**Who needs it**
- Physiotherapy practices and rehabilitation clinics, which order from our catalogue.
- Therapists tire and lose an even pressure when they hold a shockwave handpiece for a whole session.

**Product**
- A robotic arm on a wheeled cart. It presses a pneumatic shockwave handpiece on a client who lies on a couch.
- 300 a year.

**Treatment**
- Presses with up to 70 N and pulls with up to 50 N.
- Carries 3 kg beside its own tool.
- Reaches 800 mm from its shoulder toward the couch.
- Blows of at least 0.5 J, 1 to 15 a second, throughout a session.

**Size and mass**
- Folded: at most 900 mm long, 650 mm wide (casters in any position) and 1,550 mm high.
- At most 120 kg. One person wheels it from room to room.

**Room**
- Up to 30 °C.
- One 230 V socket, at most 1,000 W. There is no compressed air.
- No loose cable or hose on the arm.

**Must fit**
- Tool face to ISO 9409-1-50-4-M6, so that other tools can follow.
- Standard IEC mains lead.

**Safety**
- IEC 60601-1 stability: stands on a 10° slope folded and on 5° while treating, and takes a 220 N push at deck height.
- The therapist can stop it at the cart, and the client by a hand switch.
- The arm holds its place when power fails.
- With the mains off, one hand can lift the tip 150 mm off the client with no more than 50 N.

**Design reasoning**

**What the couch asks of the arm**

The hard case is the arm stretched level over the client. I estimate 8.6 kg for the upper arm with two drives, 3.3 kg for the forearm, 1.4 kg for each of two wrist links and 2.5 kg for the tool. The shoulder then holds 9.81 × (8.6 × 0.21 + 3.3 × 0.61 + 1.4 × 0.81 + 1.4 × 0.91 + 2.5 × 0.91) = 83 N m. With the tip turned outward, 0.996 m away, the 3 kg payload makes that 113 N m and the 50 N pull 133 N m. Pressing relieves the shoulder.

**Six turning joints on a leaning foot**

A lifting column with two level links would take the weight off the motors. The handpiece must still tilt to stay square to a back, so three wrist axes remain. The column would also run down through the cabinet, where the air supply and electronics belong.

I choose six hinges. The upper arm is 418 mm, the forearm 390 mm, and the last axis lies 98 mm further: 906 mm in all. The foot leans 30° toward the couch, which sets the shoulder 55 mm ahead of the foot's face. Folded, the upper arm lies back over the cart and the forearm comes forward again, with the wrist's lid highest, at 1,383 mm.

**Two joint sizes, three of each**

A three-stage planetary gear is the alternative. With 3 arcminutes of play it would let the wrist jump 0.8 mm at 906 mm whenever the load on the gear reverses. I use hollow strain wave reducers with crossed roller bearings instead.

- Large joints: a 1.5 N m motor × 120 × 0.7 = 126 N m, rated 125 and 180 at peak.
- Small joints: 0.32 N m × 100 × 0.7 = 22 N m, rated 20 and 50 at peak.

With the tool level, the first wrist joint needs 9.81 × (3 × 0.40 + 2.5 × 0.20 + 1.4 × 0.10) = 18 N m. Spring-applied brakes hold 2.4 × 120 = 288 N m and 0.4 × 100 = 40 N m when power fails.

One housing serves three joints, so each size runs at 900 a year. That carries a gravity die: A356, cast round a sand core, with walls of 4.5 and 3.5 mm. The seats for reducer, bearing and motor are machined afterwards. The lids are moulded in PC-ABS. The elbow, at 300 a year, is sand cast.

**Tubes between the joints**

The links are 6061 tubes, 86 and 76 mm across, bonded to turned ends over 30 mm. At the upper tube's thinned end, 86 over 81 mm, the 180 N m peak gives 180,000 / 13,300 = 14 MPa. The bond sees 180,000 / (π × 40.5² × 30) = 1.2 MPa. Radial screws hold each joint to the next, and a sprung steel band covers them.

**A handpiece that hits without shaking the arm**

The handpiece stands 90 mm beside the last axis. A 3 g steel projectile runs 146 mm in a 6 mm tube and strikes a hardened transmitter behind an acetal tip. I expect 21 m/s at 6 bar: 0.5 × 0.003 × 21² = 0.66 J.

The force sensor sits directly under the ISO face, with gauges on four 5 × 5 mm spokes in 7075. To keep the ringing away from it, the handpiece's aluminium core floats in the grip on two silicone sleeves. Grip and cup are sintered nylon, since 300 a year doesn't justify moulds for such shapes.

**Air without a wall supply**

A shot uses about 28.3 mm² × 146 mm × 7 bar absolute = 29 cm³ of free air. At 15 Hz that is 26 l/min, so a 2 l bottle at 200 bar lasts only a quarter of an hour. An oil-free compressor giving 42 l/min at 7 bar runs all day. It could also feed the firing valve's full 21 Hz, which takes 36 l/min, but the limit on mains power rules that out. A 1.5 l tank evens out the flow, and condensate drains into a bottle outside the cabinet.

**Hose and leads on the axes**

A hose outside the arm would snag. The 4 mm hose therefore runs down the centre of every joint and turns in a rotary union. Power and bus leads lie in a slack coil round it. This coil is why I hold the joints to ±175° or less.

**Keeping the cart upright**

Fold-out legs would steady the cart best, but they lie where the therapist's feet and the couch's legs stand. I keep the casters under the cabinet, with stems 588 × 414 mm apart, and put the weight low. At 508 × 364 mm the cart would take a push of only 160 N toward the couch and 215 N sideways, against 220. The cabinet's front therefore slopes out by 8° over the front casters, which stand 80 mm nearer the couch's legs for it. A deck that came forward as well would be struck by the second joint's lid when the shoulder turns, and by the tip when the upper arm swings down. With their wheels turned outward they bear 183 mm ahead of the front posts. If all of 113 kg tips onto them, the floor plate sees 1,110 × 183 / 5,300 = 38 MPa. Transformer, compressor and tank stand on the floor plate, with nine steel plates at the back: 9 × 1.35 = 12.2 kg.

The frame is welded S235: an 8 mm floor plate, four 35 × 2 mm posts, a 6 mm top plate, and two 8 mm cheeks under the arm's seat. All of it is laser cut, sawn or turned, which needs no dies.

**A skin for 300 carts**

The shells are 4 mm flame-retardant ABS, bent hot over forms. Only the deck has double curves, so it is vacuum formed, in two halves that close round the arm's foot. Foam strips seal its gaps against spills. Two fans blow in through filters, and the air leaves by the rear door.

**Stopping and letting go**

One stop button sits on the cart's side and one on the deck. They share a two-channel safety relay with a socket for the client's hand switch. That switch has two opening contacts and a spiral lead that reaches 2.4 m, and is parked in a clip beside the rear door. The socket has no bridging cap, so the arm doesn't run with the switch unplugged. It does run with the switch still in its clip, so the computer must ask whether the client holds it. A release button on the tool puts a battery on the wrist brakes only. The three large joints go on holding the arm, so only the wrist and tool can move.

**Assembly and service**

The frame is loaded first, from the floor up. Then come foot and deck, then the arm from the shoulder outward, the tool, and last the shells. Inside a joint only stator, rotor magnet and cable liner are bonded; the rest comes apart. The rear shell slides off for the filters after four screws under the floor.

**Check against the brief**

- Press 70 N: met; the shoulder is relieved, and the first wrist joint, at most 188 mm from the handpiece's axis, sees 70 × 0.188 = 13 N m against 20.
- Pull 50 N: missed as a lasting load at full stretch, 133 N m against 125. Short pulls stay under the 180 N m peak. The controller must hold lasting pulls to 800 mm from the shoulder, a limit still to be set in it: 83 + 50 × 0.80 = 123 N m. That leaves only 2 N m, so the arm's parts must be weighed to confirm it.
- Payload 3 kg: not shown yet, as the margin is smaller than the doubt in the estimated masses. With the tool level the payload is 1.21 m from the shoulder, which makes 121 N m against 125 there, and 18 against 20 at the wrist. Both sums must be redone with weighed parts before release.
- Reach 800 mm toward the couch: met, 906. To the sides the controller stops wrist and tool at 700 mm from the cart's middle.
- Blows of 0.5 J: to be tested, 0.66 expected. Rate of 15 a second throughout a session: to be tested; the compressor may give 30 l/min against the 26 needed, the valve does 21, and I expect the projectile back after 40 ms, in a cycle of 67.
- Folded size: met, 814 × 640 × 1,383 mm with the caster pedals turned outward, against 900 × 650 × 1,550.
- Mass 120 kg: estimated at 98 to 113, to be weighed. Wheeling by one person: to be tested, as the cart has no separate handle.
- Power 1,000 W: to be tested. Unchecked, the arm may draw 600 for seconds at a time: 600 + 400 for the compressor + 150 for the logic = 1,150. The controller therefore holds the arm to 384 W throughout, and the computer holds the compressor to 30 l/min, about 286 W. That makes 384 + 286 + 150 = 820, which leaves 180 W for losses but slows quick moves and rules out 21 blows a second.
- Room at 30 °C: to be tested; I expect the cabinet 20 K above the room.
- No loose hose or cable, ISO tool face, IEC inlet: met. Hose and leads run inside the arm, the face has four M6 on a 50 mm circle round a 31.5 mm recess, and the inlet is a C14.
- Slope folded: to be tested, 14° expected against 10.
- Slope while treating: to be tested. With casters locked fore and aft, stems 508 mm apart would give 8° toward the couch, but only 5.8° with the pull. The centre of mass lies below deck height, so the 80 mm more add at least 4°: I expect 12°, and 9.8° with the pull.
- Push of 220 N at deck height: to be tested with the arm straight ahead, missed sideways with the arm swung out. Reckoned from the smaller stance at 95 kg, the 80 mm more in front give 160 + 932 × 0.080 / 0.9 = 243 N toward the couch, less 4 for the weight that stands further forward: 239 N. The 25 mm more on each side give 215 + 932 × 0.025 / 0.9 = 241 N. Swung out to the 700 mm limit, the arm takes 700 / 906 = 0.77 of its 83 N m from that: 241 - 83 × 0.77 / 0.9 = 170 N. A limit of about 200 mm would keep 220 N, but the cart would then have to be moved along the client's back. The miss stays open: the buyer must be asked before release whether that limit suits, or else fold-out legs must widen the stance while treating, as the folded width leaves only 5 mm more on each side. Higher up it bears less, at the raised elbow 140 + 932 × 0.025 / 1.46 = 156 N sideways, so the cart needs a sign against pushing and leaning, which isn't in the model yet.
- Stops: met. The therapist has a button on the cart's side and one on the deck, and the client has the hand switch; each opens both channels of the safety relay.
- Holding without power: met by the brakes, with 288 N m against at most 133 at the shoulder and 40 against 18 at the wrist.
- Lifting the tip by hand: 45° at the first wrist joint gives 170 mm with the handpiece to the side; with it turned inward, 150 mm takes 54°. The force, about 40 N expected, is to be tested.

The weakest habit to guard against is treating with unlocked casters. Turned inward, they leave about 4.5° straight out to the side, and only the controller's 700 mm limit prevents that pose. That limit, within which I expect 8.4°, runs on the controller's safety board, and the computer asks for all four locks before the arm unfolds.

design.py (build123d, millimetres) builds the pieces and their assembly, and ends with product, the parts list, where each made piece names the folder of its shop programs. Its other words: bodies: what moves as one, the first standing still; joins: how the copies of a body hold; joints: a tree, each at 0 in the pose drawn; stops: copies that meet at the end of a range; couples: gears, screws, belts and cables; rolls: how it runs on the floor; cables: drawn only; order: each copy with the way it comes from, and how far; show: about six seconds of the product at work; along: threaded on before the wire is fixed; carries: the load of its use; yearly: how many are made in a year; spec: the ratings, loads, sizes and flows of such a product; drives: what moves each axis; tools: tool points with their payload. Part 1 of 5:

FILE: design.py
"""Cart-mounted physiotherapy robot: a six-axis arm with a force sensor and a pneumatic shockwave handpiece."""

import functools
from math import acos, atan2, cos, degrees, pi, radians, sin, tan
from types import SimpleNamespace as Sizes

from build123d import *


# ---------------------------------------------------------------- axes and links
SHOULDER = Vector(216, 0, 1040)  # where J1 and J2 meet
J1_TILT = 30
UPPER_ARM, UPPER_ARM_ANGLE = 418, 138
FOREARM = 390
ELBOW_REACH = 59  # forearm axis to the mouth of the elbow's large socket
ELBOW_NECK = 89  # J3 axis to the mouth of its small socket
ELBOW_DOME, ELBOW_WALL, ELBOW_BLEND = 48, 5, 3
ELBOW_ROWS = ((0, 51, 44), (30, 47, 42.5), (58, 42, 40), (80, 38.5, 38.5))  # along the forearm, half height, half width
ELBOW_PLUG_X, ELBOW_PLUG_Z = 63, 39.6  # the screw plug in its inner corner
UPPER_TUBE_D, FORE_TUBE_D = 86, 76
TUBE_WALL, TUBE_SEAT_WALL, TUBE_GRIP, BOND_GAP = 3, 2.5, 30, 0.12
COLLAR_LENGTH, FORE_END_LENGTH = 18, 3
JOINT_GAP = 1  # running gap between two links
BAND_T, BAND_ANGLE, BAND_GRIP, BAND_FREE = 0.5, 359, 0.1, 45  # a band is rolled BAND_FREE degrees further than it sits
WEAR_RING_T, GASKET_T, GASKET_FREE = 0.5, 1, 1.5  # the foam is squeezed by a third
SPIGOT_PLAY, GLUE_GAP, SLIP, PRESS, LEAD_IN, SCREW_SINK = 0.04, 0.04, 0.02, 0.03, 0.5, 0.3
CLOCK_PIN, CLOCK_PIN_SUNK, CLOCK_SLOT = 4, 7, 4.05  # the dowel that clocks a link in its socket
DIAMOND_SHANK, DIAMOND_HEAD, DIAMOND_PRESS, DIAMOND_VENT = 4.5, 4.5, 0.02, 1.5  # the pin that clocks an output flange on its reducer, and the vent behind it
EDGE_BREAK, BAND_EDGE = 0.3, 0.2  # the chamfer on cut edges that a hand meets, and the round on a band's
HOUSING_LAND, HOUSING_TAPER = 8, (10, 18, 20)  # from a housing's output end: the machined land; where the barrel widens from and to, and the round of that
CREASE_Z, CREASE_ANGLE, CREASE_STEP = 9, 20, 0.3  # the slanted crease on its back, from the same end
ZERO_MARK = (2.4, 7)  # the pip on a large housing's branch: width and length

# Plugs in their right-angle sockets: length, width, height, pitch, and the wires' height over the board
PLUGS = {"Power plug large": Sizes(length=24, width=10.2, height=5.2, pitch=5, wires=2.6), "Motor plug large": Sizes(length=25, width=12, height=5.4, pitch=3.5, wires=2.7),
         "Power plug small": Sizes(length=18, width=6, height=6.5, pitch=2.5, wires=2.3), "Motor plug small": Sizes(length=18, width=8.5, height=6.5, pitch=2.5, wires=2.3),
         "Bus plug": Sizes(length=7.2, width=9.5, height=4.4, pitch=1.25, wires=2.3)}
# The holes for their heavy pins or their pegs: diameter, distance from the wires' end, places across
PLUG_HOLES = {"Power plug large": (1.9, 22.2, (-2.5, 2.5)), "Motor plug large": (1.9, 23.5, (-3.5, 0, 3.5)),
              "Power plug small": (1.7, 10, (-1.25, 1.25)), "Motor plug small": (1.7, 10, (-2.5, 2.5))}

# The two joint sizes. z runs along the joint's axis from the branch's centre line toward the lid, x along the branch.
# Bearings and seals: bore, outside, width. Plugs: kind, x and y where the wires leave, and the heading from there to the socket.
LARGE = Sizes(
    name="large", r=58.5, end_r=58, branch_r=57.5, wall=4.5, end=-60, top=81, rim=44, rim_angle=14, blend=6, shoulder=75, mouth=89, lip=11, lip_d=114,
    lid_pcd=97, lid_screw=3, lid_wall=2.5, bead=1.8, groove=1.8, groove_pitch=5.5, field=(48, 47, 42, 35, 24),
    socket_d=102, socket_play=0.08, socket_screw=4, socket_screw_length=16, socket_screws=8, branch_room=50, recess_d=66, flange_web=7,
    ratio=120, gear_d=107, gear_flange=(-44, -28), gear_pilot_d=85, gear_top=-24, gear_bore=68, gear_pcd=96, gear_screw=4, gear_screw_length=25, gear_screws=8, gear_thread=10.2,
    out_top=-45, out_pcd=48, out_screw=5, out_screw_length=16, out_screws=8, dowel=4, shaft_seal=(25, 33, 4), inner_seal=(22, 28, 4),
    web=-14.5, bearing=(25, 37, 7), bearing_name="6805", barrel_d=97, barrel_top=20, plate_top=27, plate_pcd=91, screw=3,
    stator_d=85, stator_bore=57, stack=(-7, 11), winding=6, rotor_bore=28, shaft_bore=19.5, flat=0.6, tube_d=18, tube_bore=15, tube_bearing=(17, 23, 4), tube_bearing_name="6703",
    brake_d=70, brake_top=40, brake_pcd=61, brake_disc_d=50, ring_d=50, board=55, notch=44, lead_flat=32, trunk_x=51.1, lead_x=-49.5, coil_r=4.6, core_d=2.3,
    plugs={"shaft power": ("Power plug large", 3.6, 13.5, 75), "branch power": ("Power plug large", 43, 9.5, 150), "motor": ("Motor plug large", -42, 0, 0),
           "shaft bus": ("Bus plug", 15, 0, 0), "branch bus": ("Bus plug", 42, -10, 210), "wrist power": ("Power plug small", 4.8, -13.2, 290)},
    sockets={"brake": (-43, 14), "encoder": (-41, -13)})
SMALL = Sizes(
    name="small", r=39.5, end_r=38.5, branch_r=38.5, wall=3.5, end=-48, top=63, rim=31, rim_angle=12, blend=4, shoulder=40, mouth=49, lip=9, lip_d=76,
    lid_pcd=61, lid_screw=2.5, lid_wall=2.2, bead=1.4, groove=1.3, groove_pitch=3.7, field=(31, 30, 27, 23, 16),
    socket_d=68, socket_play=0.07, socket_screw=3, socket_screw_length=10, socket_screws=6, branch_room=32.5, recess_d=44, flange_web=6,
    ratio=100, gear_d=71, gear_flange=(-38, -27), gear_pilot_d=54, gear_top=-24, gear_bore=44, gear_pcd=64.5, gear_screw=3, gear_screw_length=18, gear_screws=6, gear_thread=10,
    out_top=-37, out_pcd=31, out_screw=4, out_screw_length=12, out_screws=6, dowel=3, shaft_seal=(17, 23, 3), inner_seal=(15, 21, 3),
    web=-17, bearing=(17, 26, 5), bearing_name="6803", barrel_d=60, barrel_top=9, plate_top=14, plate_pcd=55, screw=2.5,
    stator_d=50, stator_bore=31, stack=(-12, 2), winding=4, rotor_bore=19.5, shaft_bore=13.3, flat=0.4, tube_d=12.5, tube_bore=10, tube_bearing=(12, 18, 4), tube_bearing_name="6701",
    brake_d=48, brake_top=24, brake_pcd=41, brake_disc_d=34, ring_d=34, board=38, notch=28, lead_flat=18, trunk_x=32.5, lead_x=-32, coil_r=3.2, core_d=1.6,
    plugs={"shaft power": ("Power plug small", 0, 10, 90), "branch power": ("Power plug small", 26, 7, 150), "motor": ("Motor plug small", -25.5, -3.7, -30),
           "shaft bus": ("Bus plug", 10, -0.6, 0), "branch bus": ("Bus plug", 26, -9.7, 225)},
    sockets={"brake": (-20, 4.5), "encoder": (-23.5, 12.5)})
PLATE_PILOT, BOARD_T, CABLE_PLATE_T, SHORT_PILLAR, NOTCH_WIDTH, PILLAR_THREAD, WAVE_PLAY = 2, 1.6, 1.5, 10, 16, 8.5, 0.2
# Heights over the brake: the rotor shaft's end, its set screw, the cable tube's shoulder, both magnet rings, the tube's bearing and the reader
SHAFT_END, RING_SCREW, TUBE_SHOULDER, RING_TOP, TUBE_BEARING, READER_HEIGHT = 4, 2.25, 4.5, 7, 8.6, 9.6
READER_SOCKET, READER_SOCKET_Y = (3.5, 6, 1.5), -6  # for the reader's flat cable
TUBE_NUT, TUBE_PITCH, UNION_THREAD, UNION_PORT, UNION_SPINDLE = 2, 0.5, (8, 0.75, 4.5), (14, 4.5), 8
FOOT_FACE, FOOT_D, FOOT_T, FOOT_PCD, FOOT_BORE = -110, 150, 12, 132, 60

# ---------------------------------------------------------------- tool: z from the tool flange's face, up
FLANGE_FACE, FLANGE_BODY_D, FLANGE_NECK = -89, 75, 5
ISO_PCD, ISO_RECESS, ISO_FACE_D, ISO_PIN = 50, 31.5, 63, 6  # ISO 9409-1-50-4-M6
TOOL_SOCKET_Z = -69
TOOL_SOCKET_THREAD, BUTTON_THREAD = (8, 0.5), (12, 1)  # the mounting threads of an M8 socket to IEC 61076-2-104 and of the hub's buttons
HUB_BUTTONS = {"Teach button": 0, "Release button": 180}  # degrees round the hub
SENSOR_D, SENSOR_BASE, SENSOR_BOTTOM = 80, -9, -21
SENSOR_NECK, DUST_RING = 1.5, (2.2, 1.5, 0.4)  # the groove under the sensor; the dark ring's width, its thickness, and its gap to the measuring rim
SENSOR_HUB_D, SENSOR_RIM_D, SPOKE, SPOKE_TOP, HUB_PCD, RIM_PCD, TOOL_BORE = 32, 64, 5, -10.7, 24, 71, 12
SPOKE_END, BLADE_T, BLADE_SLOT, GAUGE_R, GAUGE = 26, 1, (20, 3.2), 20, (4, 4, 0.3)
SPOKE_BOTTOM, DUST_RING_TOP = SPOKE_TOP - SPOKE, SPOKE_TOP + DUST_RING[2] + DUST_RING[1]
HUB_D, HUB_TOP, HUB_BOTTOM, BUTTON_Z = 88, -32, -59, -44
HUB_ROOM_D, HUB_FLOOR, HUB_SCREW_PCD, AMPLIFIER_D, AMPLIFIER_PCD, AMPLIFIER_SPACER = 62, 6, 77, 58, 50, 4
AMPLIFIER_PLUGS = {"power": ("Power plug small", 0, 9, 90), "bus": ("Bus plug", 9, 0, 0)}  # on the board
AMPLIFIER_SOCKETS = {"valve": (3, -24), "lamp": (-4, -24), "button": (22, -10), "release": (-12, 0), "socket": (22, 9), "gauges": (-11, 8), "more gauges": (-11, -8)}  # those of the gauges on its back
CUP_BOTTOM, CUP_ROUND, CUP_WALL, CUP_SCREW_X = -120, 15, 2.5, 21
PIECE_OFFSET, NECK_Z, NECK, NECK_BLEND = 90, -95, (36, 40, 11), 3.5  # the handpiece beside J6; its neck's width, height and corner
ARM_W, ARM_H, ARM_ROOT, ARM_END, ARM_PLAY, ARM_FOOT, ARM_SCREW_Z, ARM_INSERT = 26, 30, 31, 59, 0.2, (12, 41.5, 10), 10, 8
AIR_X, WIRES_X, ARM_WAY_D, AIR_PORT_D, WIRE_PORT_D = -7.5, 7.5, 6, 4.2, 5  # the ways for the hose, and for the wires with their SH plugs
TURN_STOP, TURN_STOP_SUNK = (8, -10), 5  # the stud that keeps the core from turning in the grip
ARM_FOOT_SCREWS = [(x, y) for x in (-6.5, 6.5) for y in (17, 25)]
CAP_TOP, CAP_D, CAP_BOTTOM, CAP_SET_Z = 13, 48, -46, -41.5
CORE_D, LAMP_Z, GRIP_TOP, NUT_TOP, FLOAT_GAP = 40, -58, -71, -152.5, 0.8  # the core floats in the grip, FLOAT_GAP clear of it
GRIP_BOTTOM = NUT_TOP + FLOAT_GAP
GRIP_OUTLINE = ((22, GRIP_TOP), (23, -87), (26.5, -110), (29.5, -133), (30, GRIP_BOTTOM))
CORE_TOP, CORE_BOTTOM, CORE_BODY_D, CORE_FLAT, CORE_FLAT_ZS, CHANNEL_X, VALVE_SCREW_Y = -28, -166, 32, 10.5, (-110, -88), 9.5, 11
SLEEVE_D, SLEEVE_LENGTH, SLEEVE_SQUEEZE, SLEEVES_TOP, SLEEVES_BOTTOM, GRIP_BORE = 40, 12, 0.4, -73, -151, 36  # the two damping sleeves
MAGNET_D, MAGNET_BORE, MAGNET_T, BUFFER_T, BUFFER_SQUEEZE, BUFFER_SLOT = 10, 4, 2, 3, 0.4, (6, 2.5)
SILENCER_D, SILENCER_T, EXHAUST_D, CAP_ROOF = 25, 2, 20, 3  # in the top of the rear cap
NUT_D, NUT_BOTTOM, FLUTES, FLUTE_TOP, FLUTE_CUTTER, FLUTE_DEPTH = 62, -204, 20, -160, 10, 0.8
NOSE_D, NOSE_STEP, NOSE_END, TIP_TOP, TIP_END = 33, -218, -225, -229, -264
GUIDE_D, GUIDE_BORE, GUIDE_END, SHOT_LENGTH, ANVIL, BARREL_END = 8, 6, -197, 15, -194, -209.3
SHOT_PLAY, EXHAUST_ORIFICE = 0.03, 1.2  # the projectile's running fit, and the throttle in the valve's exhaust
SHOT_D = GUIDE_BORE - SHOT_PLAY
BUFFER_FACE = CORE_TOP - MAGNET_T - BUFFER_T
GUIDE_TOP = BUFFER_FACE + BUFFER_SQUEEZE
GUIDE_SEAT, BARREL_THREAD, TIP_THREAD, SPANNER_FLATS = 2, 16, 20, 13
BARREL_MOUTH, ANVIL_D = 5.6, 5.3  # the mouth keeps the projectile in when the transmitter is out
ANVIL_LENGTH, ANVIL_ROOT = 11, 3
STRIKE_D, TIP_FLOOR, TIP_GAP, TIP_RELIEF = 8, 3, 0.3, 3  # the transmitter's end, the tip's wall before it, the gap at its shoulder, its thread's round relief

# ---------------------------------------------------------------- cart
SKIRT_Z, DECK_Z = 136, 900
FRONT_X, REAR_X, HALF_WIDTH = 398, -299, 258  # at the skirt
FRONT_LEAN, SIDE_LEAN = 8.25, 1.6  # the front covers its casters, and leaves the deck clear of the arm
BOW_Y, BOW_ANGLE, BOW_R, FRONT_R, REAR_R = 80, 8, 700, 90, 55
SHELL_T, SEAM_X, SEAM_GAP = 4, 95, 1.5
WAIST_X, WAIST_R, WAIST_SLOPE, WAIST_LOW, WAIST_HIGH = -186, 110, 35, 318, 782  # the slopes meet the upright at these heights
STOP_Z, STOP_TAB_R, STOP_HOLE = 743, 28, 22.3
TOP_STOP, TOP_STOP_TILT = Vector(-118, 0, 916), 12
LIGHT_Z, LIGHT_LENGTH, LIGHT_WIDTH = 520, 305, 30
LENS_FLANGE, LIGHT_SCREWS = (50, 330, 8), [(x, y) for x in (-19, 19) for y in (-130, 0, 130)]
VENT_X, VENT_Z, VENT_PITCH, VENT_SLOT = -38, 287, 6.4, 3.6
VENT_ROWS = (((2, 29), (33, 53), (56, 69), (72, 79), (82, 88), (91, 95)),  # slots from and to, outward from the middle row and the middle line
             ((-15, 15), (19, 41), (45, 61), (65, 76), (79, 86), (89, 93)),
             ((2, 28), (32, 47), (51, 63), (66, 73), (76, 81), (84, 88)),
             ((-18, 18), (22, 39), (43, 54), (58, 65), (68, 74), (78, 82)))
DECK_T, DECK_SEAM_X, DECK_SEAM, DECK_RIM_GAP, DECK_HOLE, MOUND_ROUND = 3, 150, 2, 3, 128, 6
# Closed-cell foam fills every gap in the deck flush, squeezed by about a third; each seal is drawn as it is when free
SEAM_SEAL_T, RIM_SEAL_T, FOOT_SEAL, FOOT_SEAL_TOP = 3, 4.4, (112, 130.5, 6), -79.5  # the foot's: bore, outside, thickness, and its place along J1
MOUND = ((150, 899, 0, 129, 385, 192), (150, 902, 0, 123, 312, 158), (152, 909, 2, 114, 244, 133), (158, 922, 7, 105, 175, 110),  # centre x and z, tilt, reach to the front, rear and side
         (165, 941, 15, 95, 124, 96), (171, 957, 24, 89, 97, 88), (177, 971, 30, 79, 80, 80))
CASTER_XS, CASTER_Y, WHEEL_D, TRAIL, STEM_D, STEM_Z = (-254, 334), 207, 100, 39, 50, 120
DOOR_Z, DOOR, DOOR_T = 550, (340, 320), 3
DOOR_SCREWS = [(y, z) for y in (-158, 158) for z in (-148, 148)]
INLET_Z, INLET, MIC_AT = 195, (48, 28), (-212, 140)
PANEL_PARTS, PANEL_THREAD = {"Reset button": (212, 140), "Hand switch socket": (212, 90)}, (16, 22)  # beside the door
# The client's hand switch is parked on the door's other side: its foot, its axis' distance from the panel, its diameter and length, its clip's height over its foot, and its plug's diameter and length
HAND_AT, HAND_OFF, HAND, HAND_CLIP_Z, HAND_PLUG = (-208, -50), 20, (28, 100), 40, (17, 30)
PLUG_RING = (20, 7)  # the thread by which the plug's ring holds on its socket: diameter and length
FLOOR_Z, FLOOR_T, TOP_Z, TOP_T, SEAT_T, CHEEK_T, CHEEK_Y, CHEEK_HALF = 150, 8, 872, 6, 12, 8, 28, 58  # upper faces of the frame's plates
POST, POST_WALL, POST_ROUND, POST_XS, POST_Y, POST_VENT = 35, 2, 4, (-135, 190), 185, 10
RIB_Y, RIB_T, RIB_TOP = 20, 4, ((-160, 27.5), (-130, 32.5), (-100, 39.5), (-80, 45.5))  # 1 under the deck, on both sides of the top stop button
FORK_XS, FORK_BELOW, FORK_SLOT, FORK_T, SHELL_ROOM = (-45, 30), 40, 34, 5, 2  # the plate behind the side stop button
TRAY_ZS, TRAY_T, TRAY_FLANGE, TRAY_PLAY = (420, 620), 2, 28, 3
LUG, LUG_SCREW = (20, 26, 6), 17.5  # the lugs on the posts, on which the trays lie
TOP_WINDOW, TOP_WINDOW_AT, TOP_NARROW = (288, 110, 25), (-80, 100), 205
STUD_CLEAT_X, STUD = -90, (7, 8, 7)  # the rear shell's upper studs: the shoulder's diameter and length, the thread's length
CLEAT, CLEAT_SCREW = (40, 28, 20), 17
CLEATS = ((150, FLOOR_Z), (150, TOP_Z), (50, FLOOR_Z), (-200, FLOOR_Z), (STUD_CLEAT_X, TOP_Z))  # on both sides
DECK_POSTS = [(x, s * y) for x, y in ((240, 170), (164, 193), (100, 193), (-20, 190), (-225, 170)) for s in (-1, 1)] + [(-232, 0)]
FAN_Y, FAN_X, SPEAKER_X, BRACKET_T = 212, -38, 36, 2  # from the vent's middle
FAN_T, FAN_HOLE, FAN_WINDOW, FAN_WINDOW_Z = 25, 4.4, (100, 70, 10), 57  # the window lightens the bracket under the fan
DUCT_D, DUCT_WALL, MAT_T, MAT_SQUEEZE = 62, 2.5, 3, 0.8
INLET_X, INLET_SCREW = -284, 20

# What is heavy stands low and at the back, against the arm's reach.
FLOOR_UNITS = {"Air tank": ((-5, -100), (150, 60)), "Transformer": ((-205, -105), (90, 90))}
COMPRESSOR_AT, COMPRESSOR_FEET, MOUNT_H = (-28, 55), (130, 100), 20
WEIGHT_AT, WEIGHT, WEIGHTS, WEIGHT_SCREWS = (-211, 105), (148, 118, 10), 9, ((-35, 0), (35, 0))
TRAY_UNITS = ({"Arm supply": ((70, -100), (215, 115, 50), (150, 50)), "Logic supply": ((110, 90), (160, 97, 30), (120, 55)), "Release battery": ((125, 0), (110, 70, 45), (80, 50))},
              {"Arm controller": ((50, -75), (250, 160, 70), (200, 120)), "Computer": ((105, 90), (140, 125, 50), (100, 100)),
               "Air regulator": ((-70, 95), (60, 50, 95), (44, 34))})
RAIL_AT, RAIL_LENGTH, RAIL_SCREWS = (-85, 50), 210, 190
CABLE_HOLES, CABLE_HOLE_D = ((-108, -125), (10, 28)), 40
TANK_PORTS = {"drain": (-85, 16, 126), "inlet": (-50, 14, 126), "switch": (0, 16, 150), "sensor": (30, 16, 126), "outlet": (57, 14, 126), "bleed": (82, 16, 126)}  # along it, diameter, height
DRAIN_VALVE_H, TANK_FITTINGS = 60, {"Pressure sensor": ("sensor", 45), "Bleed valve": ("bleed", 55)}  # port and height
# The condensate bottle hangs outside, beside the door: its foot, its axis' distance from the panel, and heights over its foot
BOTTLE_AT, BOTTLE_OFF, BOTTLE_D, BOTTLE_H, CLIP_FLOOR, CLIP_BACK, CLIP_SCREWS, LEVEL_HEIGHT = (208, -160), 36, 60, 150, 2, 3, (58, 82), 110
DRAIN_HOLES, DRAIN_HOLE_D = ((8, 195), (-8, 195)), 8

PITCH = {2.5: 0.45, 3: 0.5, 4: 0.7, 5: 0.8, 6: 1, 8: 1.25, 10: 1.5, 12: 1.75}
CLEAR = {2.5: 2.9, 3: 3.4, 4: 4.5, 5: 5.5, 6: 6.6, 8: 9, 12: 13}
HEAD = {2.5: 4.5, 3: 5.5, 4: 7, 5: 8.5, 6: 10, 8: 13}
X, Y, Z = Vector(1, 0, 0), Vector(0, 1, 0), Vector(0, 0, 1)
UP, DOWN = (Align.CENTER, Align.CENTER, Align.MIN), (Align.CENTER, Align.CENTER, Align.MAX)
FLIP = Rot(180, 0, 0)


# ---------------------------------------------------------------- features
def outline(*corners, plane=Plane.XZ):
    """A closed sketch through corners (u, v); a third number chamfers that corner, a negative one rounds it."""
    with BuildSketch() as sketch:
        with BuildLine():
            Polyline(*[c[:2] for c in corners], close=True)
        make_face()
        for u, v, size in (c for c in corners if len(c) > 2):
            corner = sketch.vertices().sort_by_distance((u, v, 0))[0]
            chamfer(corner, size) if size > 0 else fillet(corner, -size)
    return plane * sketch.sketch


def turn(*corners, axis=Axis.Z, plane=Plane.XZ, mode=Mode.ADD):
    """Revolves a half section, given as (radius, height)."""
    revolve(outline(*corners, plane=plane), axis, mode=mode)


def disc(d, z0, z1, mode=Mode.ADD):
    with Locations((0, 0, min(z0, z1))):
        Cylinder(d / 2, abs(z1 - z0), align=UP, mode=mode)


def block(xs, ys, zs, mode=Mode.ADD):
    with Locations((sum(xs) / 2, sum(ys) / 2, sum(zs) / 2)):
        Box(abs(xs[1] - xs[0]), abs(ys[1] - ys[0]), abs(zs[1] - zs[0]), mode=mode)


def holes(at, d, depth, counterbore=None, countersink=None, above=0):
    """Holes that go down from each place. counterbore: (diameter, depth); countersink: its diameter, 90 degrees; above: a start clear of a curved face."""
    with Locations(*[p * Pos(0, 0, above) for p in at]):
        Cylinder(d / 2, depth + above, align=DOWN, mode=Mode.SUBTRACT)
        if counterbore:
            Cylinder(counterbore[0] / 2, counterbore[1] + above, align=DOWN, mode=Mode.SUBTRACT)
        if countersink:
            Cone(d / 2, countersink / 2 + above, (countersink - d) / 2 + above, align=DOWN, mode=Mode.SUBTRACT)


def tapped(at, size, depth, above=0):
    """Blind tapped holes, drilled three pitches deeper than the thread."""
    holes(at, round(size - PITCH[size] + 0.01, 1), depth + 3 * PITCH[size], counterbore=(size, depth), above=above)


def circle(pcd, count, z, start=0, down=False):
    """Places on a pitch circle; their z points up, or down."""
    return [Rot(0, 0, start + 360 * k / count) * Pos(pcd / 2, 0, z) * (FLIP if down else Pos()) for k in range(count)]


def radial(d, count, z, start=None):
    """Places round a cylinder; their z points outward."""
    return [Rot(0, 0, (180 / count if start is None else start) + 360 * k / count) * Pos(d / 2, 0, z) * Rot(0, 90, 0) for k in range(count)]


def grid(at, spacing):
    return [(at[0] + i * spacing[0] / 2, at[1] + k * spacing[1] / 2) for i in (-1, 1) for k in (-1, 1)]


def frame(origin, x, z):
    return Plane(origin, x_dir=x, z_dir=z).location


def heading(azimuth, rise=0):
    return Vector(cos(radians(azimuth)) * cos(radians(rise)), sin(radians(azimuth)) * cos(radians(rise)), sin(radians(rise)))


# ---------------------------------------------------------------- joints
def branch_mouth(j):
    """The mouth of the housing's socket; z points out of it."""
    return frame((j.mouth, 0, 0), Z, X)


def socket_screws(j):
    return radial(j.lip_d, j.socket_screws, -j.lip / 2)


def clock_slot_depth(j):
    return j.lip / 2 + CLOCK_PIN / 2 + 0.5


def socket(j, mouth):
    """The bore that takes a spigot, the slot for its dowel, and the countersunk holes round it."""
    holes([mouth], j.socket_d, j.lip + 0.5, countersink=j.socket_d + 2 * LEAD_IN)
    with Locations(mouth):
        block((-j.lip_d / 2 - 1, 1 - j.socket_d / 2), (-CLOCK_SLOT / 2, CLOCK_SLOT / 2), (-clock_slot_depth(j), 0), Mode.SUBTRACT)
    holes([mouth * p for p in socket_screws(j)], CLEAR[j.socket_screw], (j.lip_d - j.socket_d) / 2 + 1, countersink=2.24 * j.socket_screw + 2 * SCREW_SINK, above=0.2)


def clock_pin(j, mouth=0):
    return radial(j.socket_d, 1, mouth - j.lip / 2, 180)


def spigot_holes(j, mouth):
    """The tapped holes that meet a socket's screws, and the dowel's hole."""
    depth = j.socket_screw_length - (j.lip_d - j.socket_d) / 2 + 1.7
    tapped(radial(j.socket_d, j.socket_screws, mouth - j.lip / 2), j.socket_screw, depth, above=0.2)
    holes(clock_pin(j, mouth), CLOCK_PIN, CLOCK_PIN_SUNK + 1, above=0.2)


def rim_plane(j, lift=0):
    """The slanted face on which the lid sits: highest over the branch."""
    return Plane(Pos(0, 0, j.rim + lift) * Rot(0, -j.rim_angle, 0))


def lead_notches(j, back, z0, z1):
    """The open ways past a round plate: for trunk and hose toward the branch, and, from x = -back outward, for the leads of motor, brake and encoders."""
    with BuildSketch(Plane.XY.offset(z0)) as notches:
        with Locations((j.notch + 20, 0), (-back - 20, 0)):
            RectangleRounded(40, NOTCH_WIDTH, 4.5)
    extrude(notches.sketch, z1 - z0, mode=Mode.SUBTRACT)


def housing_room(j, web_d, barrel_bore, gear_bore, gear_floor):
    """What is hollow in a housing as cast: gear room, motor barrel, and the cable room round it that opens into the branch."""
    with BuildPart() as room:
        with Locations(frame((0, 0, 0), Z, X)):
            disc(2 * j.branch_room, 0, j.mouth + 40)
        disc(2 * j.r - 0.6, j.end, j.web, Mode.SUBTRACT)
        disc(2 * (j.r - j.wall), j.web, j.top + 20)
        disc(j.barrel_d, j.web, j.barrel_top + (j.stator_d - 4 - barrel_bore) / 2, Mode.SUBTRACT)
        turn((0, j.end - 40), (gear_bore / 2, j.end - 40), (gear_bore / 2, gear_floor), (web_d / 2, gear_floor), (web_d / 2, j.web),
             (barrel_bore / 2, j.web), (barrel_bore / 2, j.top), (0, j.top))
    return room.part


def housing_body(j):
    """Barrel and branch with the blend between them, before their three ends are cut."""
    low, high, round_ = HOUSING_TAPER
    with BuildPart() as back:
        with Locations((-1 - CREASE_STEP, 0)):
            disc(2 * (j.r - 1), j.end, j.top)
        split(bisect_by=Plane(Pos(-j.r, 0, j.end + CREASE_Z) * Rot(0, -CREASE_ANGLE, 0)))
    with BuildPart() as body:
        turn((0, j.end - 10), (j.end_r, j.end - 10), (j.end_r, j.end + low, -round_), (j.r, j.end + high, -round_), (j.r, j.top), (0, j.top))
        with Locations(frame((0, 0, 0), Z, X)):
            disc(2 * j.branch_r, 0, j.mouth)
        fillet(body.edges().filter_by(GeomType.BSPLINE), j.blend)
        add(back.part)
        if j is LARGE:
            with Locations(frame((j.shoulder - 1, 0, j.branch_r), Z, -X)):
                disc(ZERO_MARK[0], 0, ZERO_MARK[1])
    return body.part


def make_housing(j):
    bore, outer, width = j.bearing
    with BuildPart() as housing:
        add(housing_body(j))
        split(bisect_by=Plane.XY.offset(j.end))
        split(bisect_by=Plane.YZ.offset(j.shoulder), keep=Keep.BOTTOM)
        with Locations(frame((0, 0, 0), Z, X)):
            disc(j.lip_d, j.shoulder, j.mouth)
        split(bisect_by=rim_plane(j), keep=Keep.BOTTOM)
        add(housing_room(j, outer - 4, j.stator_d - 4, j.gear_d + 0.4, j.gear_flange[1]), mode=Mode.SUBTRACT)
        # seats for the reducer, the front bearing and the stator
        holes([Pos(0, 0, j.gear_flange[1]) * FLIP], j.gear_pilot_d, j.gear_top + 0.5 - j.gear_flange[1], countersink=j.gear_pilot_d + 2 * LEAD_IN)
        holes([Pos(0, 0, j.web)], outer, width, countersink=outer + 2 * LEAD_IN)
        holes([Pos(0, 0, j.barrel_top)], j.stator_d, j.barrel_top - j.stack[0], countersink=j.stator_d + 0.6)
        tapped(gear_screws(j, j.gear_flange[1]), j.gear_screw, j.gear_thread)
        tapped(plate_screws(j, j.barrel_top), j.screw, 7)
        socket(j, branch_mouth(j))
    return housing.part


def gear_screws(j, z):
    return circle(j.gear_pcd, j.gear_screws, z, 180 / j.gear_screws, down=True)


def plate_screws(j, z):
    return circle(j.plate_pcd, 3, z, 90)


def brake_screws(j, z):
    return circle(j.brake_pcd, 3, z)


def lid_screws(j, z):
    return circle(j.lid_pcd, 4, z, 45)


def output_screws(j, z):
    return circle(j.out_pcd, j.out_screws, z, down=True)


def output_dowel(j, z):
    return circle(j.out_pcd, 1, z, 180 / j.out_screws, down=True)


def cable_plate_z(j):
    return j.board + BOARD_T + SHORT_PILLAR


def lid_outside(j):
    """The lid as one solid: a drafted cap with a bead along its slanted rim."""
    low = j.rim - j.r * tan(radians(j.rim_angle)) - 4
    with BuildPart() as lid:
        turn((0, low), (j.r + 0.3, low), (j.r - 0.6, j.top, -3), (0, j.top))
        split(bisect_by=rim_plane(j, GASKET_T + 2), keep=Keep.TOP)
        beads = []
        for lift, r in ((0, j.r + j.bead), (3.5, j.r + j.bead - 0.15), (9, j.r - 1)):
            with BuildSketch(rim_plane(j, GASKET_T + lift)) as bead:
                Ellipse(r / cos(radians(j.rim_angle)), r)
            beads.append(bead.sketch)
        loft(beads, ruled=True)
    return lid.part


def make_lid(j):
    roof, boss_end = j.top - j.lid_wall, cable_plate_z(j) + CABLE_PLATE_T
    with BuildPart() as lid:
        add(lid_outside(j))
        turn((0, 0), (j.r - j.lid_wall + 0.8, 0), (j.r - j.lid_wall - 0.6, roof, -1), (0, roof), mode=Mode.SUBTRACT)
        with Locations(*lid_screws(j, boss_end)):
            Cone(HEAD[j.lid_screw] / 2 + 0.9, HEAD[j.lid_screw] / 2 + 1.9, roof - boss_end + 0.5, align=UP)
        # grooves square to the branch, with a plain field between them
        with BuildSketch(Plane.XY.offset(j.top)) as grooves:
            for k in range(-9, 10):
                x = k * j.groove_pitch
                half = ((j.r - 4.5) ** 2 - x * x) ** 0.5
                plain = j.field[1 - k] if -3 <= k <= 1 else -half
                for side in (1, -1) if plain > 0 else (1,):
                    with Locations((x, side * (half + plain) / 2)):
                        Rectangle(j.groove, half - plain)
            with Locations(*lid_screws(j, 0)):
                Circle(HEAD[j.lid_screw] / 2 + 1.6, mode=Mode.SUBTRACT)
        extrude([f for f in grooves.sketch.faces() if f.area > 2 * j.groove], -0.7, mode=Mode.SUBTRACT)
        with Locations(*lid_screws(j, j.top)):
            Cone(CLEAR[j.lid_screw] / 2 - 0.1, CLEAR[j.lid_screw] / 2 + 0.1, j.top - boss_end, align=DOWN, mode=Mode.SUBTRACT)
            Cone(HEAD[j.lid_screw] / 2 + 0.4, HEAD[j.lid_screw] / 2 + 0.5, lid_head_depth(j), align=DOWN, mode=Mode.SUBTRACT)
    return lid.part


def lid_head_depth(j):
    return j.lid_screw + 0.5


def make_lid_gasket(j):
    with BuildPart() as gasket:
        with BuildSketch():
            for r, mode in ((j.r, Mode.ADD), (j.r - j.wall + 0.3, Mode.SUBTRACT)):
                Ellipse(r / cos(radians(j.rim_angle)), r, mode=mode)
        extrude(amount=GASKET_FREE)
    return gasket.part


def band_width(j):
    return j.lip + JOINT_GAP - 0.3


def make_band(j):
    """An open spring band over the socket's screws."""
    with BuildPart() as band:
        r = j.lip_d / 2 - BAND_GRIP
        revolve(outline((r, 0), (r + BAND_T, 0, -BAND_EDGE), (r + BAND_T, band_width(j), -BAND_EDGE), (r, band_width(j))), Axis.Z, BAND_ANGLE)
    return band.part


def make_wear_ring(j):
    with BuildPart() as ring:
        disc(j.lip_d - 0.4, 0, WEAR_RING_T)
        disc(j.socket_d + 0.3, 0, WEAR_RING_T, Mode.SUBTRACT)
    return ring.part


def output_face(j):
    return j.end + 1


def make_output_flange(j):
    top, mouth = output_face(j), j.end - JOINT_GAP
    bottom, web, r, pilot = mouth - j.lip - 0.5, top - j.flange_web, (j.socket_d - j.socket_play) / 2, (j.inner_seal[1] - SPIGOT_PLAY) / 2
    with BuildPart() as flange:
        turn((j.tube_bore / 2, web, 0.8), (j.recess_d / 2, web, -0.5), (j.recess_d / 2, bottom, LEAD_IN), (r, bottom, LEAD_IN), (r, top, LEAD_IN), (pilot, top), (pilot, top + 3, LEAD_IN),
             (j.tube_bearing[0] / 2, top + 3, LEAD_IN), (j.tube_bearing[0] / 2, web + 2), (j.tube_bore / 2, web + 2))
        holes(output_screws(j, web), CLEAR[j.out_screw], j.flange_web)
        seat, depth, drilled = output_dowel(j, top)[0] * FLIP, DIAMOND_SHANK + 0.5, j.dowel - 0.2
        holes([seat], DIAMOND_VENT, j.flange_web, counterbore=(j.dowel, depth))
        with Locations(seat * Pos(0, 0, -depth)):  # the drill's point
            Cone(DIAMOND_VENT / 2, drilled / 2, 0.3 * (drilled - DIAMOND_VENT), align=DOWN, mode=Mode.SUBTRACT)
        spigot_holes(j, mouth)
    return flange.part


def cable_tube_span(j):
    return output_face(j) - j.flange_web + 2, j.brake_top + TUBE_BEARING + j.tube_bearing[2] + TUBE_NUT


def make_cable_tube(j):
    """Pressed into the output flange; its far end carries the output encoder's ring, a bearing and a nut."""
    (z0, z1), r, journal = cable_tube_span(j), j.tube_d / 2, j.tube_bearing[0] / 2
    seat, seat_end, shoulder = journal + PRESS / 2, output_face(j) + 3.5, j.brake_top + TUBE_SHOULDER
    with BuildPart() as tube:
        turn((j.tube_bore / 2, z0, 0.3), (seat, z0, 0.3), (seat, seat_end), (r, seat_end), (r, shoulder), (journal, shoulder), (journal, z1, 0.3), (j.tube_bore / 2, z1, 0.3))
    return tube.part


def shaft_flat(j):
    """How far the flats on both ends of the rotor shaft lie from its axis."""
    return (j.bearing[0] - 1) / 2 - j.flat


def wave_span(j):
    return j.out_top + WAVE_PLAY, j.gear_flange[1] - WAVE_PLAY


def shaft_nose(j):
    """The end of the journal that runs in the flexspline's seal."""
    return j.out_top - j.inner_seal[2] - 0.5


def make_rotor_shaft(j):
    nose, seat, end, body = j.inner_seal[0] / 2, j.bearing[0] / 2 + 0.005, (j.bearing[0] - 1) / 2, j.rotor_bore / 2
    wave, rear, top, collar = wave_span(j), j.barrel_top - PLATE_PILOT, j.brake_top + SHAFT_END, j.stack[0] - 1
    with BuildPart() as shaft:
        turn((j.shaft_bore / 2, shaft_nose(j), 0.3), (nose, shaft_nose(j), 0.3), (nose, wave[0] + 1), (end, wave[0] + 1, 0.2), (end, wave[1]), (seat, wave[1], 0.2), (seat, j.web), (body, j.web),
             (body, collar - 2), (body + 2, collar - 2, 0.3), (body + 2, collar, 0.3), (body, collar), (body, rear, 0.3), (seat, rear), (seat, j.plate_top + 0.5, 0.2), (end, j.plate_top + 0.5),
             (end, top, 0.3), (j.shaft_bore / 2, top, 0.3))
        for zs in (wave, (j.plate_top + 0.5, top)):
            block((shaft_flat(j), end + 1), (-end, end), zs, Mode.SUBTRACT)
    return shaft.part


def plate_d(j):
    return 2 * (j.r - j.wall - 1)


def make_end_plate(j):
    outer, width = j.bearing[1:]
    low, pilot = j.barrel_top - PLATE_PILOT, (j.stator_d - SPIGOT_PLAY) / 2
    with BuildPart() as plate:
        turn((outer / 2, low, LEAD_IN), (pilot, low, LEAD_IN), (pilot, j.barrel_top), (plate_d(j) / 2, j.barrel_top, 0.3), (plate_d(j) / 2, j.plate_top, 0.3),
             (outer / 2 - 2, j.plate_top, 0.3), (outer / 2 - 2, low + width + 0.6), (outer / 2, low + width + 0.6))
        depth = j.plate_top - low
        holes(plate_screws(j, j.plate_top), CLEAR[j.screw], j.plate_top - j.barrel_top)
        holes(brake_screws(j, j.plate_top), j.screw, depth)
        holes(lid_screws(j, j.plate_top), j.lid_screw, depth)
        lead_notches(j, j.lead_flat, low, j.plate_top)
    return plate.part


def plug_place(plug, board_top):
    kind, x, y, angle = plug
    return Pos(x, y, board_top) * Rot(0, 0, angle)


def plug_holes(plugs):
    for plug in plugs.values():
        if plug[0] in PLUG_HOLES:
            d, x, ys = PLUG_HOLES[plug[0]]
            holes([plug_place(plug, BOARD_T) * Pos(x, y, 0) for y in ys], d, BOARD_T)


def make_driver_board(j):
    with BuildPart() as board:
        disc(plate_d(j), 0, BOARD_T)
        disc(j.tube_bearing[0] + 4.5, 0, BOARD_T, Mode.SUBTRACT)
        holes(lid_screws(j, BOARD_T), j.lid_screw + 0.2, BOARD_T)
        lead_notches(j, j.notch, 0, BOARD_T)
        plug_holes(j.plugs)
    return board.part


def make_cable_plate(j):
    """A cross over the driver board: it carries the hose's rotary union, and the leads are tied to it."""
    with BuildPart() as plate:
        with BuildSketch():
            for angle in (45, -45):
                SlotCenterToCenter(j.lid_pcd, 8, rotation=angle)
            Circle(9)
            Circle(UNION_THREAD[0] / 2 + 0.1, mode=Mode.SUBTRACT)
            with Locations(*lid_screws(j, 0)):
                Circle(CLEAR[j.lid_screw] / 2, mode=Mode.SUBTRACT)
        extrude(amount=CABLE_PLATE_T)
    return plate.part


# ---------------------------------------------------------------- bought parts of a joint
def make_reducer_case(j):
    (low, high), pilot = j.gear_flange, (j.gear_pilot_d - 0.02) / 2
    with BuildPart() as case:
        turn((j.gear_bore / 2, j.end + 2), (pilot, j.end + 2, 0.5), (pilot, low), (j.gear_d / 2, low, 0.5), (j.gear_d / 2, high, 0.5), (pilot, high), (pilot, j.gear_top, 0.5),
             (j.shaft_seal[1] / 2, j.gear_top, 0.3), (j.shaft_seal[1] / 2, high), (j.gear_bore / 2, high))
        holes(gear_screws(j, low), CLEAR[j.gear_screw], high - low)
    return case.part


def make_flexspline(j):
    r, bore, face, brim = j.gear_bore / 2 - 0.05, j.inner_seal[1] / 2, output_face(j), wave_span(j)[1]
    with BuildPart() as cup:
        turn((bore, face, 0.5), (r, face, 0.5), (r, brim), (r - 1.5, brim), (r - 1.5, j.out_top), (bore, j.out_top))
        holes(output_screws(j, face), j.out_screw, 2 * j.out_screw + 1)
        holes(output_dowel(j, face), j.dowel, 5)
    return cup.part


def make_diamond_pin(j):
    """A round shank above z = 0. The head below it bears on two lands, a quarter of its diameter wide, and is relieved along x."""
    shank, head, land = (j.dowel + DIAMOND_PRESS) / 2, (j.dowel - SLIP) / 2, j.dowel / 8
    with BuildPart() as pin:
        turn((0, -DIAMOND_HEAD), (head, -DIAMOND_HEAD, LEAD_IN), (head, 0), (shank, 0), (shank, DIAMOND_SHANK, LEAD_IN), (0, DIAMOND_SHANK))
        waist = land + head * tan(radians(30))
        for s in (-1, 1):
            relief = outline((s * land, head), (s * waist, 0), (s * land, -head), (s * j.dowel, -head), (s * j.dowel, head), plane=Plane.XY)
            extrude(relief, DIAMOND_HEAD, dir=-Z, mode=Mode.SUBTRACT)
    return pin.part


def flatted_bore(j, z0, z1):
    """The D-shaped bore of what sits on an end of the rotor shaft."""
    with BuildSketch(Plane.XY.offset(z0)) as bore:
        Circle((j.bearing[0] - 1 + SLIP) / 2)
        with Locations((shaft_flat(j) + SLIP / 2 + 5, 0)):
            Rectangle(10, 20, mode=Mode.SUBTRACT)
    extrude(bore.sketch, z1 - z0, mode=Mode.SUBTRACT)


def make_wave_generator(j):
    """It is held endwise in its unit, and slides onto the shaft's flat."""
    low, high = wave_span(j)
    with BuildPart() as cam:
        disc(j.shaft_seal[1] + 4, low, high)
        disc(j.gear_bore - 3.2, low + 2, high - 0.5)
        flatted_bore(j, low, high)
    return cam.part


def make_shaft_seal(bore, outside, width):
    """The lip, at z = 0, is drawn as it is when free."""
    lip, heel, r = bore / 2 - 0.1, bore / 2 + 0.6, outside / 2 + PRESS
    with BuildPart() as seal:
        turn((heel, 0), (r, 0, 0.3), (r, width, 0.3), (heel, width), (heel, 2), (lip, 1.1), (lip, 0.8))
    return seal.part


def make_stator(j):
    (z0, z1), r, bore = j.stack, (j.stator_d - GLUE_GAP) / 2, j.stator_bore / 2
    with BuildPart() as stator:
        turn((bore, z0), (bore + 1, z0), (bore + 1, z0 - j.winding, -1.5), (r - 2.4, z0 - j.winding, -1.5), (r - 2.4, z0), (r, z0), (r, z1), (r - 2.4, z1),
             (r - 2.4, z1 + j.winding, -1.5), (bore + 1, z1 + j.winding, -1.5), (bore + 1, z1), (bore, z1))
    return stator.part


def make_rotor(j):
    with BuildPart() as rotor:
        disc(j.stator_bore - 1, j.stack[0] - 1, j.stack[1] + 1)
        disc(j.rotor_bore + GLUE_GAP, j.stack[0] - 1, j.stack[1] + 1, Mode.SUBTRACT)
    return rotor.part


def make_ring(bore, outside, width):
    with BuildPart() as ring:
        disc(outside, 0, width)
        disc(bore, 0, width, Mode.SUBTRACT)
    return ring.part


def make_bearing_ring(bore, outside, width, inner):
    r, edge = bore / 2 + (outside - bore) / 6 + (0 if inner else 0.05), (outside - bore) / 24
    seat, half = (bore if inner else outside) / 2, 1.03 if inner else 1
    with BuildPart() as ring:
        turn((seat, 0, edge), (r, 0), (r, width / 2 - half), (r - 0.3, width / 2 - half), (r - 0.3, width / 2 + half), (r, width / 2 + half), (r, width), (seat, width, edge))
    return ring.part


def lead_way(j, z0, z1):
    """The notch in brake and reader for the leads."""
    block((-j.brake_d, -j.lead_flat), (-NOTCH_WIDTH / 2, NOTCH_WIDTH / 2), (z0, z1), Mode.SUBTRACT)


def make_brake(j):
    low, top, bore = j.plate_top, j.brake_top, j.bearing[0] / 2 + 3
    with BuildPart() as brake:
        turn((bore, low), (j.brake_d / 2, low), (j.brake_d / 2, top, 0.5), (bore, top), (bore, top - 1.9), (j.brake_disc_d / 2 + 0.5, top - 1.9), (j.brake_disc_d / 2 + 0.5, top - 4.1), (bore, top - 4.1))
        holes(brake_screws(j, top), CLEAR[j.screw], top - low)
        lead_way(j, low, top)
    return brake.part


def make_brake_disc(j):
    with BuildPart() as rotor:
        disc(j.bearing[0] + 5, j.plate_top + 0.5, j.brake_top - 1)
        disc(j.brake_disc_d, j.brake_top - 4, j.brake_top - 2)
        flatted_bore(j, j.plate_top, j.brake_top)
    return rotor.part


def ring_screw(j):
    """The way in for the motor ring's set screw, and its length down to the shaft's flat."""
    return radial(j.ring_d, 1, j.brake_top + RING_SCREW, 0), j.ring_d / 2 - shaft_flat(j)


def make_motor_ring(j):
    z, r, hub, (screw, depth) = j.brake_top, j.ring_d / 2, j.bearing[0] / 2 + 2.5, ring_screw(j)
    with BuildPart() as ring:
        turn((0, z - 1), (hub, z - 1), (hub, z + 0.5), (r, z + 0.5), (r, z + RING_TOP), (r - 4, z + RING_TOP), (r - 4, z + SHAFT_END), (0, z + SHAFT_END))
        flatted_bore(j, z - 1, z + SHAFT_END)
        holes(screw, 2.5, depth)
    return ring.part


def make_output_ring(j):
    z, r, bore = j.brake_top, j.ring_d / 2 - 5, (j.tube_bearing[0] + SLIP) / 2
    with BuildPart() as ring:
        turn((bore, z + TUBE_SHOULDER), (r, z + TUBE_SHOULDER), (r, z + RING_TOP), (bore + 0.9, z + RING_TOP), (bore + 0.9, z + TUBE_BEARING), (bore, z + TUBE_BEARING))
    return ring.part


def make_tube_nut(j):
    """Two notches take a pin spanner."""
    bore = j.tube_bearing[0]
    with BuildPart() as nut:
        add(make_ring(bore, bore + 3.5, TUBE_NUT))
        turn((bore / 2 + 0.9, 0), (bore, 0), (bore, 0.3), (bore / 2 + 0.9, 0.3), mode=Mode.SUBTRACT)  # clears the bearing's outer ring
        holes(circle(bore + 3.5, 2, TUBE_NUT), 1.6, TUBE_NUT)
    return nut.part


def make_encoder_reader(j):
    """Both heads on a carrier whose hub takes the cable tube's bearing. The reducer holds the tube endwise, so the outer ring floats in a plain bore."""
    top, seat, (_, outside, width) = j.brake_top + READER_HEIGHT, j.brake_top + TUBE_BEARING, j.tube_bearing
    with BuildPart() as reader:
        turn((outside / 2, top - BOARD_T, 0.3), (j.brake_d / 2, top - BOARD_T), (j.brake_d / 2, top), (outside / 2 + 1.5, top), (outside / 2 + 1.5, seat + width),
             (outside / 2, seat + width, 0.3))
        with Locations(*brake_screws(j, j.brake_top)):
            Cylinder(HEAD[j.screw] / 2 + 0.2, READER_HEIGHT - BOARD_T, align=UP)
        for r in (j.ring_d / 2 - 2, j.ring_d / 2 - 6.5):
            block((-1.5, 1.5), (r - 1.5, r + 1.5), (top - BOARD_T - 0.6, top - BOARD_T))
        with Locations((READER_SOCKET[0] / 2 - j.lead_flat, READER_SOCKET_Y, top)):
            Box(*READER_SOCKET, align=UP)
        holes(brake_screws(j, top), CLEAR[j.screw], READER_HEIGHT)
        lead_way(j, j.brake_top, top)
    return reader.part


def make_cable_liner(j):
    """Keeps trunk and hose off the metal while they twist."""
    low, high = output_face(j) - j.flange_web - 0.5, cable_tube_span(j)[1] + 0.2
    with BuildPart() as liner:
        disc(j.tube_bore - GLUE_GAP, low, high)
        disc(j.tube_bore - 0.8, low, high, Mode.SUBTRACT)
    return liner.part


def make_rotary_union():
    """An elbow whose spindle, below, turns with the hose; z = 0 is the cable plate's top."""
    (d, _, length), (reach, height) = UNION_THREAD, UNION_PORT
    with BuildPart() as union:
        turn((0, -UNION_SPINDLE), (3.4, -UNION_SPINDLE, 0.5), (3.4, -length), (d / 2, -length), (d / 2, 0), (5.5, 0), (5.5, 2 * height, 0.5), (0, 2 * height))
        with Locations(frame((0, 0, height), Z, X)):
            disc(7.5, 0, reach)
    return union.part


def make_plug(name):
    """A plug in its socket; the wires leave at x = 0."""
    p = PLUGS[name]
    with BuildPart() as plug:
        block((0, 0.4 * p.length), (0.5 - p.width / 2, p.width / 2 - 0.5), (0.4, 2 * p.wires - 0.4))
        block((0.4 * p.length, p.length), (-p.width / 2, p.width / 2), (0, p.height))
    return plug.part

def make_pillar(size, length, stud):
    """A hexagon pillar with a stud below and a thread above."""
    with BuildPart() as pillar:
        with BuildSketch():
            RegularPolygon(size / 2 + 1, 6, major_radius=False, rotation=30)
        extrude(amount=length)
        disc(size, -stud, 0)
        holes([Pos(0, 0, length)], size, PILLAR_THREAD)
    return pillar.part


# ---------------------------------------------------------------- links
def make_foot():
    j, top = LARGE, FOOT_FACE + FOOT_T
    mouth = j.end - JOINT_GAP
    with BuildPart() as foot:
        turn((FOOT_BORE / 2, FOOT_FACE, LEAD_IN), (FOOT_D / 2, FOOT_FACE, LEAD_IN), (FOOT_D / 2, top, LEAD_IN), (j.lip_d / 2 + 0.5, top, -1), (j.lip_d / 2 + 0.5, mouth - j.lip), (j.lip_d / 2, mouth - j.lip),
             (j.lip_d / 2, mouth), (j.branch_room - 1, mouth), (j.branch_room - 1, top, -2), (FOOT_BORE / 2, top, LEAD_IN))
        holes(foot_screws(top), CLEAR[8], FOOT_T)
        holes(foot_dowels(top), 6, FOOT_T)
        socket(j, Pos(0, 0, mouth))
    return foot.part


def foot_screws(z):
    return circle(FOOT_PCD, 4, z, 45)


def foot_dowels(z):
    return circle(FOOT_PCD, 2, z)


def make_tube(d, length):
    r, seat, bore, deep = d / 2, d / 2 - TUBE_SEAT_WALL, d / 2 - TUBE_WALL, TUBE_GRIP + 1
    with BuildPart() as tube:
        turn((seat, 0, LEAD_IN), (r, 0, 0.3), (r, length, 0.3), (seat, length, LEAD_IN), (seat, length - deep), (bore, length - deep - 1), (bore, deep + 1), (seat, deep))
    return tube.part


UPPER_TUBE = UPPER_ARM - 2 * (LARGE.mouth + COLLAR_LENGTH)
FORE_TUBE = FOREARM - ELBOW_NECK - SMALL.mouth - 2 * FORE_END_LENGTH


def make_collar():
    """Joins the upper arm's tube to a housing; z = 0 is the socket's mouth."""
    j, plug, r = LARGE, (UPPER_TUBE_D - 2 * TUBE_SEAT_WALL - BOND_GAP) / 2, (LARGE.socket_d - LARGE.socket_play) / 2
    with BuildPart() as collar:
        turn((35, -j.lip, LEAD_IN), (r, -j.lip, LEAD_IN), (r, 0), (j.lip_d / 2 - 0.2, 0), (j.lip_d / 2 - 0.2, JOINT_GAP), (j.branch_r, JOINT_GAP, EDGE_BREAK), (j.branch_r, 3, -2), (47, 10, -12),
             (UPPER_TUBE_D / 2 + 1, COLLAR_LENGTH, EDGE_BREAK), (plug, COLLAR_LENGTH), (plug, COLLAR_LENGTH + TUBE_GRIP, 1), (35, COLLAR_LENGTH + TUBE_GRIP, LEAD_IN))
        spigot_holes(j, 0)
    return collar.part


def make_forearm_end():
    """Joins the forearm's tube to the elbow or the wrist; z = 0 is the socket's mouth."""
    j, plug, r = SMALL, (FORE_TUBE_D - 2 * TUBE_SEAT_WALL - BOND_GAP) / 2, (SMALL.socket_d - SMALL.socket_play) / 2
    with BuildPart() as end:
        turn((23, -j.lip, LEAD_IN), (r, -j.lip, LEAD_IN), (r, 0), (j.lip_d / 2 - 0.2, 0), (j.lip_d / 2 - 0.2, JOINT_GAP), (j.lip_d / 2, JOINT_GAP), (j.lip_d / 2, FORE_END_LENGTH), (plug, FORE_END_LENGTH),
             (plug, FORE_END_LENGTH + TUBE_GRIP, 1), (31, FORE_END_LENGTH + TUBE_GRIP, LEAD_IN), (31, 4), (23, 1))
        spigot_holes(j, 0)
    return end.part


ELBOW_MOUTHS = Pos(0, 0, ELBOW_REACH), frame((ELBOW_NECK, 0, 0), Z, X)
ELBOW_PLUG = Pos(ELBOW_PLUG_X, 0, ELBOW_PLUG_Z)


def elbow_body(wall=0):
    """A dome on the J3 axis (z) that flows into the forearm (x); with a wall, the room in it."""
    top, r = ELBOW_REACH - LARGE.lip, LARGE.branch_r - wall
    with BuildPart() as body:
        turn((0, wall - ELBOW_DOME), (r - 9, wall - ELBOW_DOME, wall - 42), (r, top - 6 - wall / 2), (r - 0.7 * wall, top), (0, top))
        sections = []
        for x, high, wide in ELBOW_ROWS:
            with BuildSketch(Plane.YZ.offset(x)) as section:
                Ellipse(high - 1.3 * wall, wide - 1.3 * wall)
            sections.append(section.sketch)
        loft(sections)
        if not wall:
            fillet([edge for edge in body.edges().filter_by(GeomType.BSPLINE) if edge.bounding_box().max.X < ELBOW_ROWS[-1][0] - 1], ELBOW_BLEND)
    return body.part


def make_elbow():
    with BuildPart() as elbow:
        add(elbow_body())
        for j, mouth in zip((LARGE, SMALL), ELBOW_MOUTHS):
            with Locations(mouth):
                disc(j.lip_d, -j.lip, 0)
        add(elbow_body(ELBOW_WALL), mode=Mode.SUBTRACT)
        for j, mouth in zip((LARGE, SMALL), ELBOW_MOUTHS):
            socket(j, mouth)
        holes([ELBOW_PLUG], 5, 10, above=0.5)
    return elbow.part


# ---------------------------------------------------------------- tool
def iso_screws(z, down=False):
    return circle(ISO_PCD, 4, z, 45, down)


def make_tool_flange():
    j, r = SMALL, FLANGE_BODY_D / 2
    mouth, floor = j.end - JOINT_GAP, FLANGE_FACE + 13
    with BuildPart() as flange:
        turn((ISO_RECESS / 2, FLANGE_FACE, LEAD_IN), (ISO_FACE_D / 2, FLANGE_FACE, LEAD_IN), (ISO_FACE_D / 2, FLANGE_FACE + FLANGE_NECK), (r, FLANGE_FACE + FLANGE_NECK, 1), (r, mouth - j.lip - 1),
             (j.lip_d / 2, mouth - j.lip - 0.5), (j.lip_d / 2, mouth), (29, mouth), (29, floor, -1), (TOOL_BORE / 2, floor, LEAD_IN), (TOOL_BORE / 2, FLANGE_FACE + 6), (ISO_RECESS / 2, FLANGE_FACE + 6))
        tapped(iso_screws(FLANGE_FACE, True), 6, 8.5)
        holes(circle(ISO_PCD, 1, FLANGE_FACE, down=True), ISO_PIN, 7)
        holes(radial(FLANGE_BODY_D, 1, TOOL_SOCKET_Z, 0), TOOL_SOCKET_THREAD[0], 10, counterbore=(12, 3), above=0.2)
        socket(j, Pos(0, 0, mouth))
    return flange.part


def make_sensor_base():
    r, pilot = SENSOR_D / 2, (ISO_RECESS - SPIGOT_PLAY) / 2
    with BuildPart() as base:
        turn((TOOL_BORE / 2, 4, LEAD_IN), (pilot, 4, LEAD_IN), (pilot, 0), (r, 0, 1), (r, DUST_RING_TOP, 0.3), (r - DUST_RING[0], DUST_RING_TOP), (r - DUST_RING[0], SENSOR_BASE - 1),
             (8, SENSOR_BASE - 1, 0.3), (8, SENSOR_BASE + 1), (TOOL_BORE / 2, SENSOR_BASE + 1))
        holes(iso_screws(SENSOR_BASE - 1, True), CLEAR[6], 10, countersink=13.64)
        holes(circle(ISO_PCD, 1, 0), ISO_PIN, 10)
        holes(circle(HUB_PCD, 4, 4), 4, 14)
    return base.part


def make_dust_ring():
    """Bonded to the sensor's base; it does not touch the measuring rim."""
    return make_ring(SENSOR_D - 2 * DUST_RING[0] + 0.1, SENSOR_D - 0.3, DUST_RING[1])


def sensor_windows():
    """Each spoke ends on a thin blade, which lets it slide endwise when the two spokes across it take a side force."""
    with BuildSketch() as windows:
        RectangleRounded(2 * SPOKE_END, 2 * SPOKE_END, 14)
        Circle(SENSOR_HUB_D / 2 + 0.5, mode=Mode.SUBTRACT)
        for angle in (0, 90):
            Rectangle(SENSOR_D, SPOKE, rotation=angle, mode=Mode.SUBTRACT)
        fillet([v for v in windows.vertices() if min(abs(v.X), abs(v.Y)) < SPOKE], 1.75)
        with PolarLocations(SPOKE_END + BLADE_T + BLADE_SLOT[1] / 2, 4):
            SlotOverall(*BLADE_SLOT, rotation=90)
    return windows.sketch


def gauge_places():
    """On all four faces of each spoke, near its root; y points the way that the lead leaves. Opposite faces make one bridge: eight bridges for six loads."""
    return [p * Rot(roll, 0, 0) * Pos(0, 0, SPOKE / 2) * Rot(0, 0, 180 * (roll == 90)) for p in circle(2 * GAUGE_R, 4, SPOKE_TOP - SPOKE / 2) for roll in (0, 90, 180, 270)]


def make_sensor_body():
    """Hub and rim on four gauged spokes."""
    r, pilot = SENSOR_D / 2, 8 - SPIGOT_PLAY / 2
    with BuildPart() as body:
        turn((TOOL_BORE / 2, SPOKE_BOTTOM, LEAD_IN), (SENSOR_RIM_D / 2, SPOKE_BOTTOM), (SENSOR_RIM_D / 2, SENSOR_BOTTOM, LEAD_IN), (r, SENSOR_BOTTOM, SENSOR_NECK), (r, SPOKE_TOP, 0.3), (SENSOR_HUB_D / 2, SPOKE_TOP),
             (SENSOR_HUB_D / 2, SENSOR_BASE - 1), (pilot, SENSOR_BASE - 1), (pilot, SENSOR_BASE + 0.5, 0.3), (TOOL_BORE / 2, SENSOR_BASE + 0.5, 0.3))
        extrude(Pos(0, 0, SENSOR_BOTTOM) * sensor_windows(), 12, mode=Mode.SUBTRACT)
        holes(circle(HUB_PCD, 4, SPOKE_BOTTOM, down=True), CLEAR[4], 8)
        holes(circle(RIM_PCD, 4, SENSOR_BOTTOM, 45, True), 4, 11)
    return body.part


ADAPTER_FACE = HUB_TOP - 2
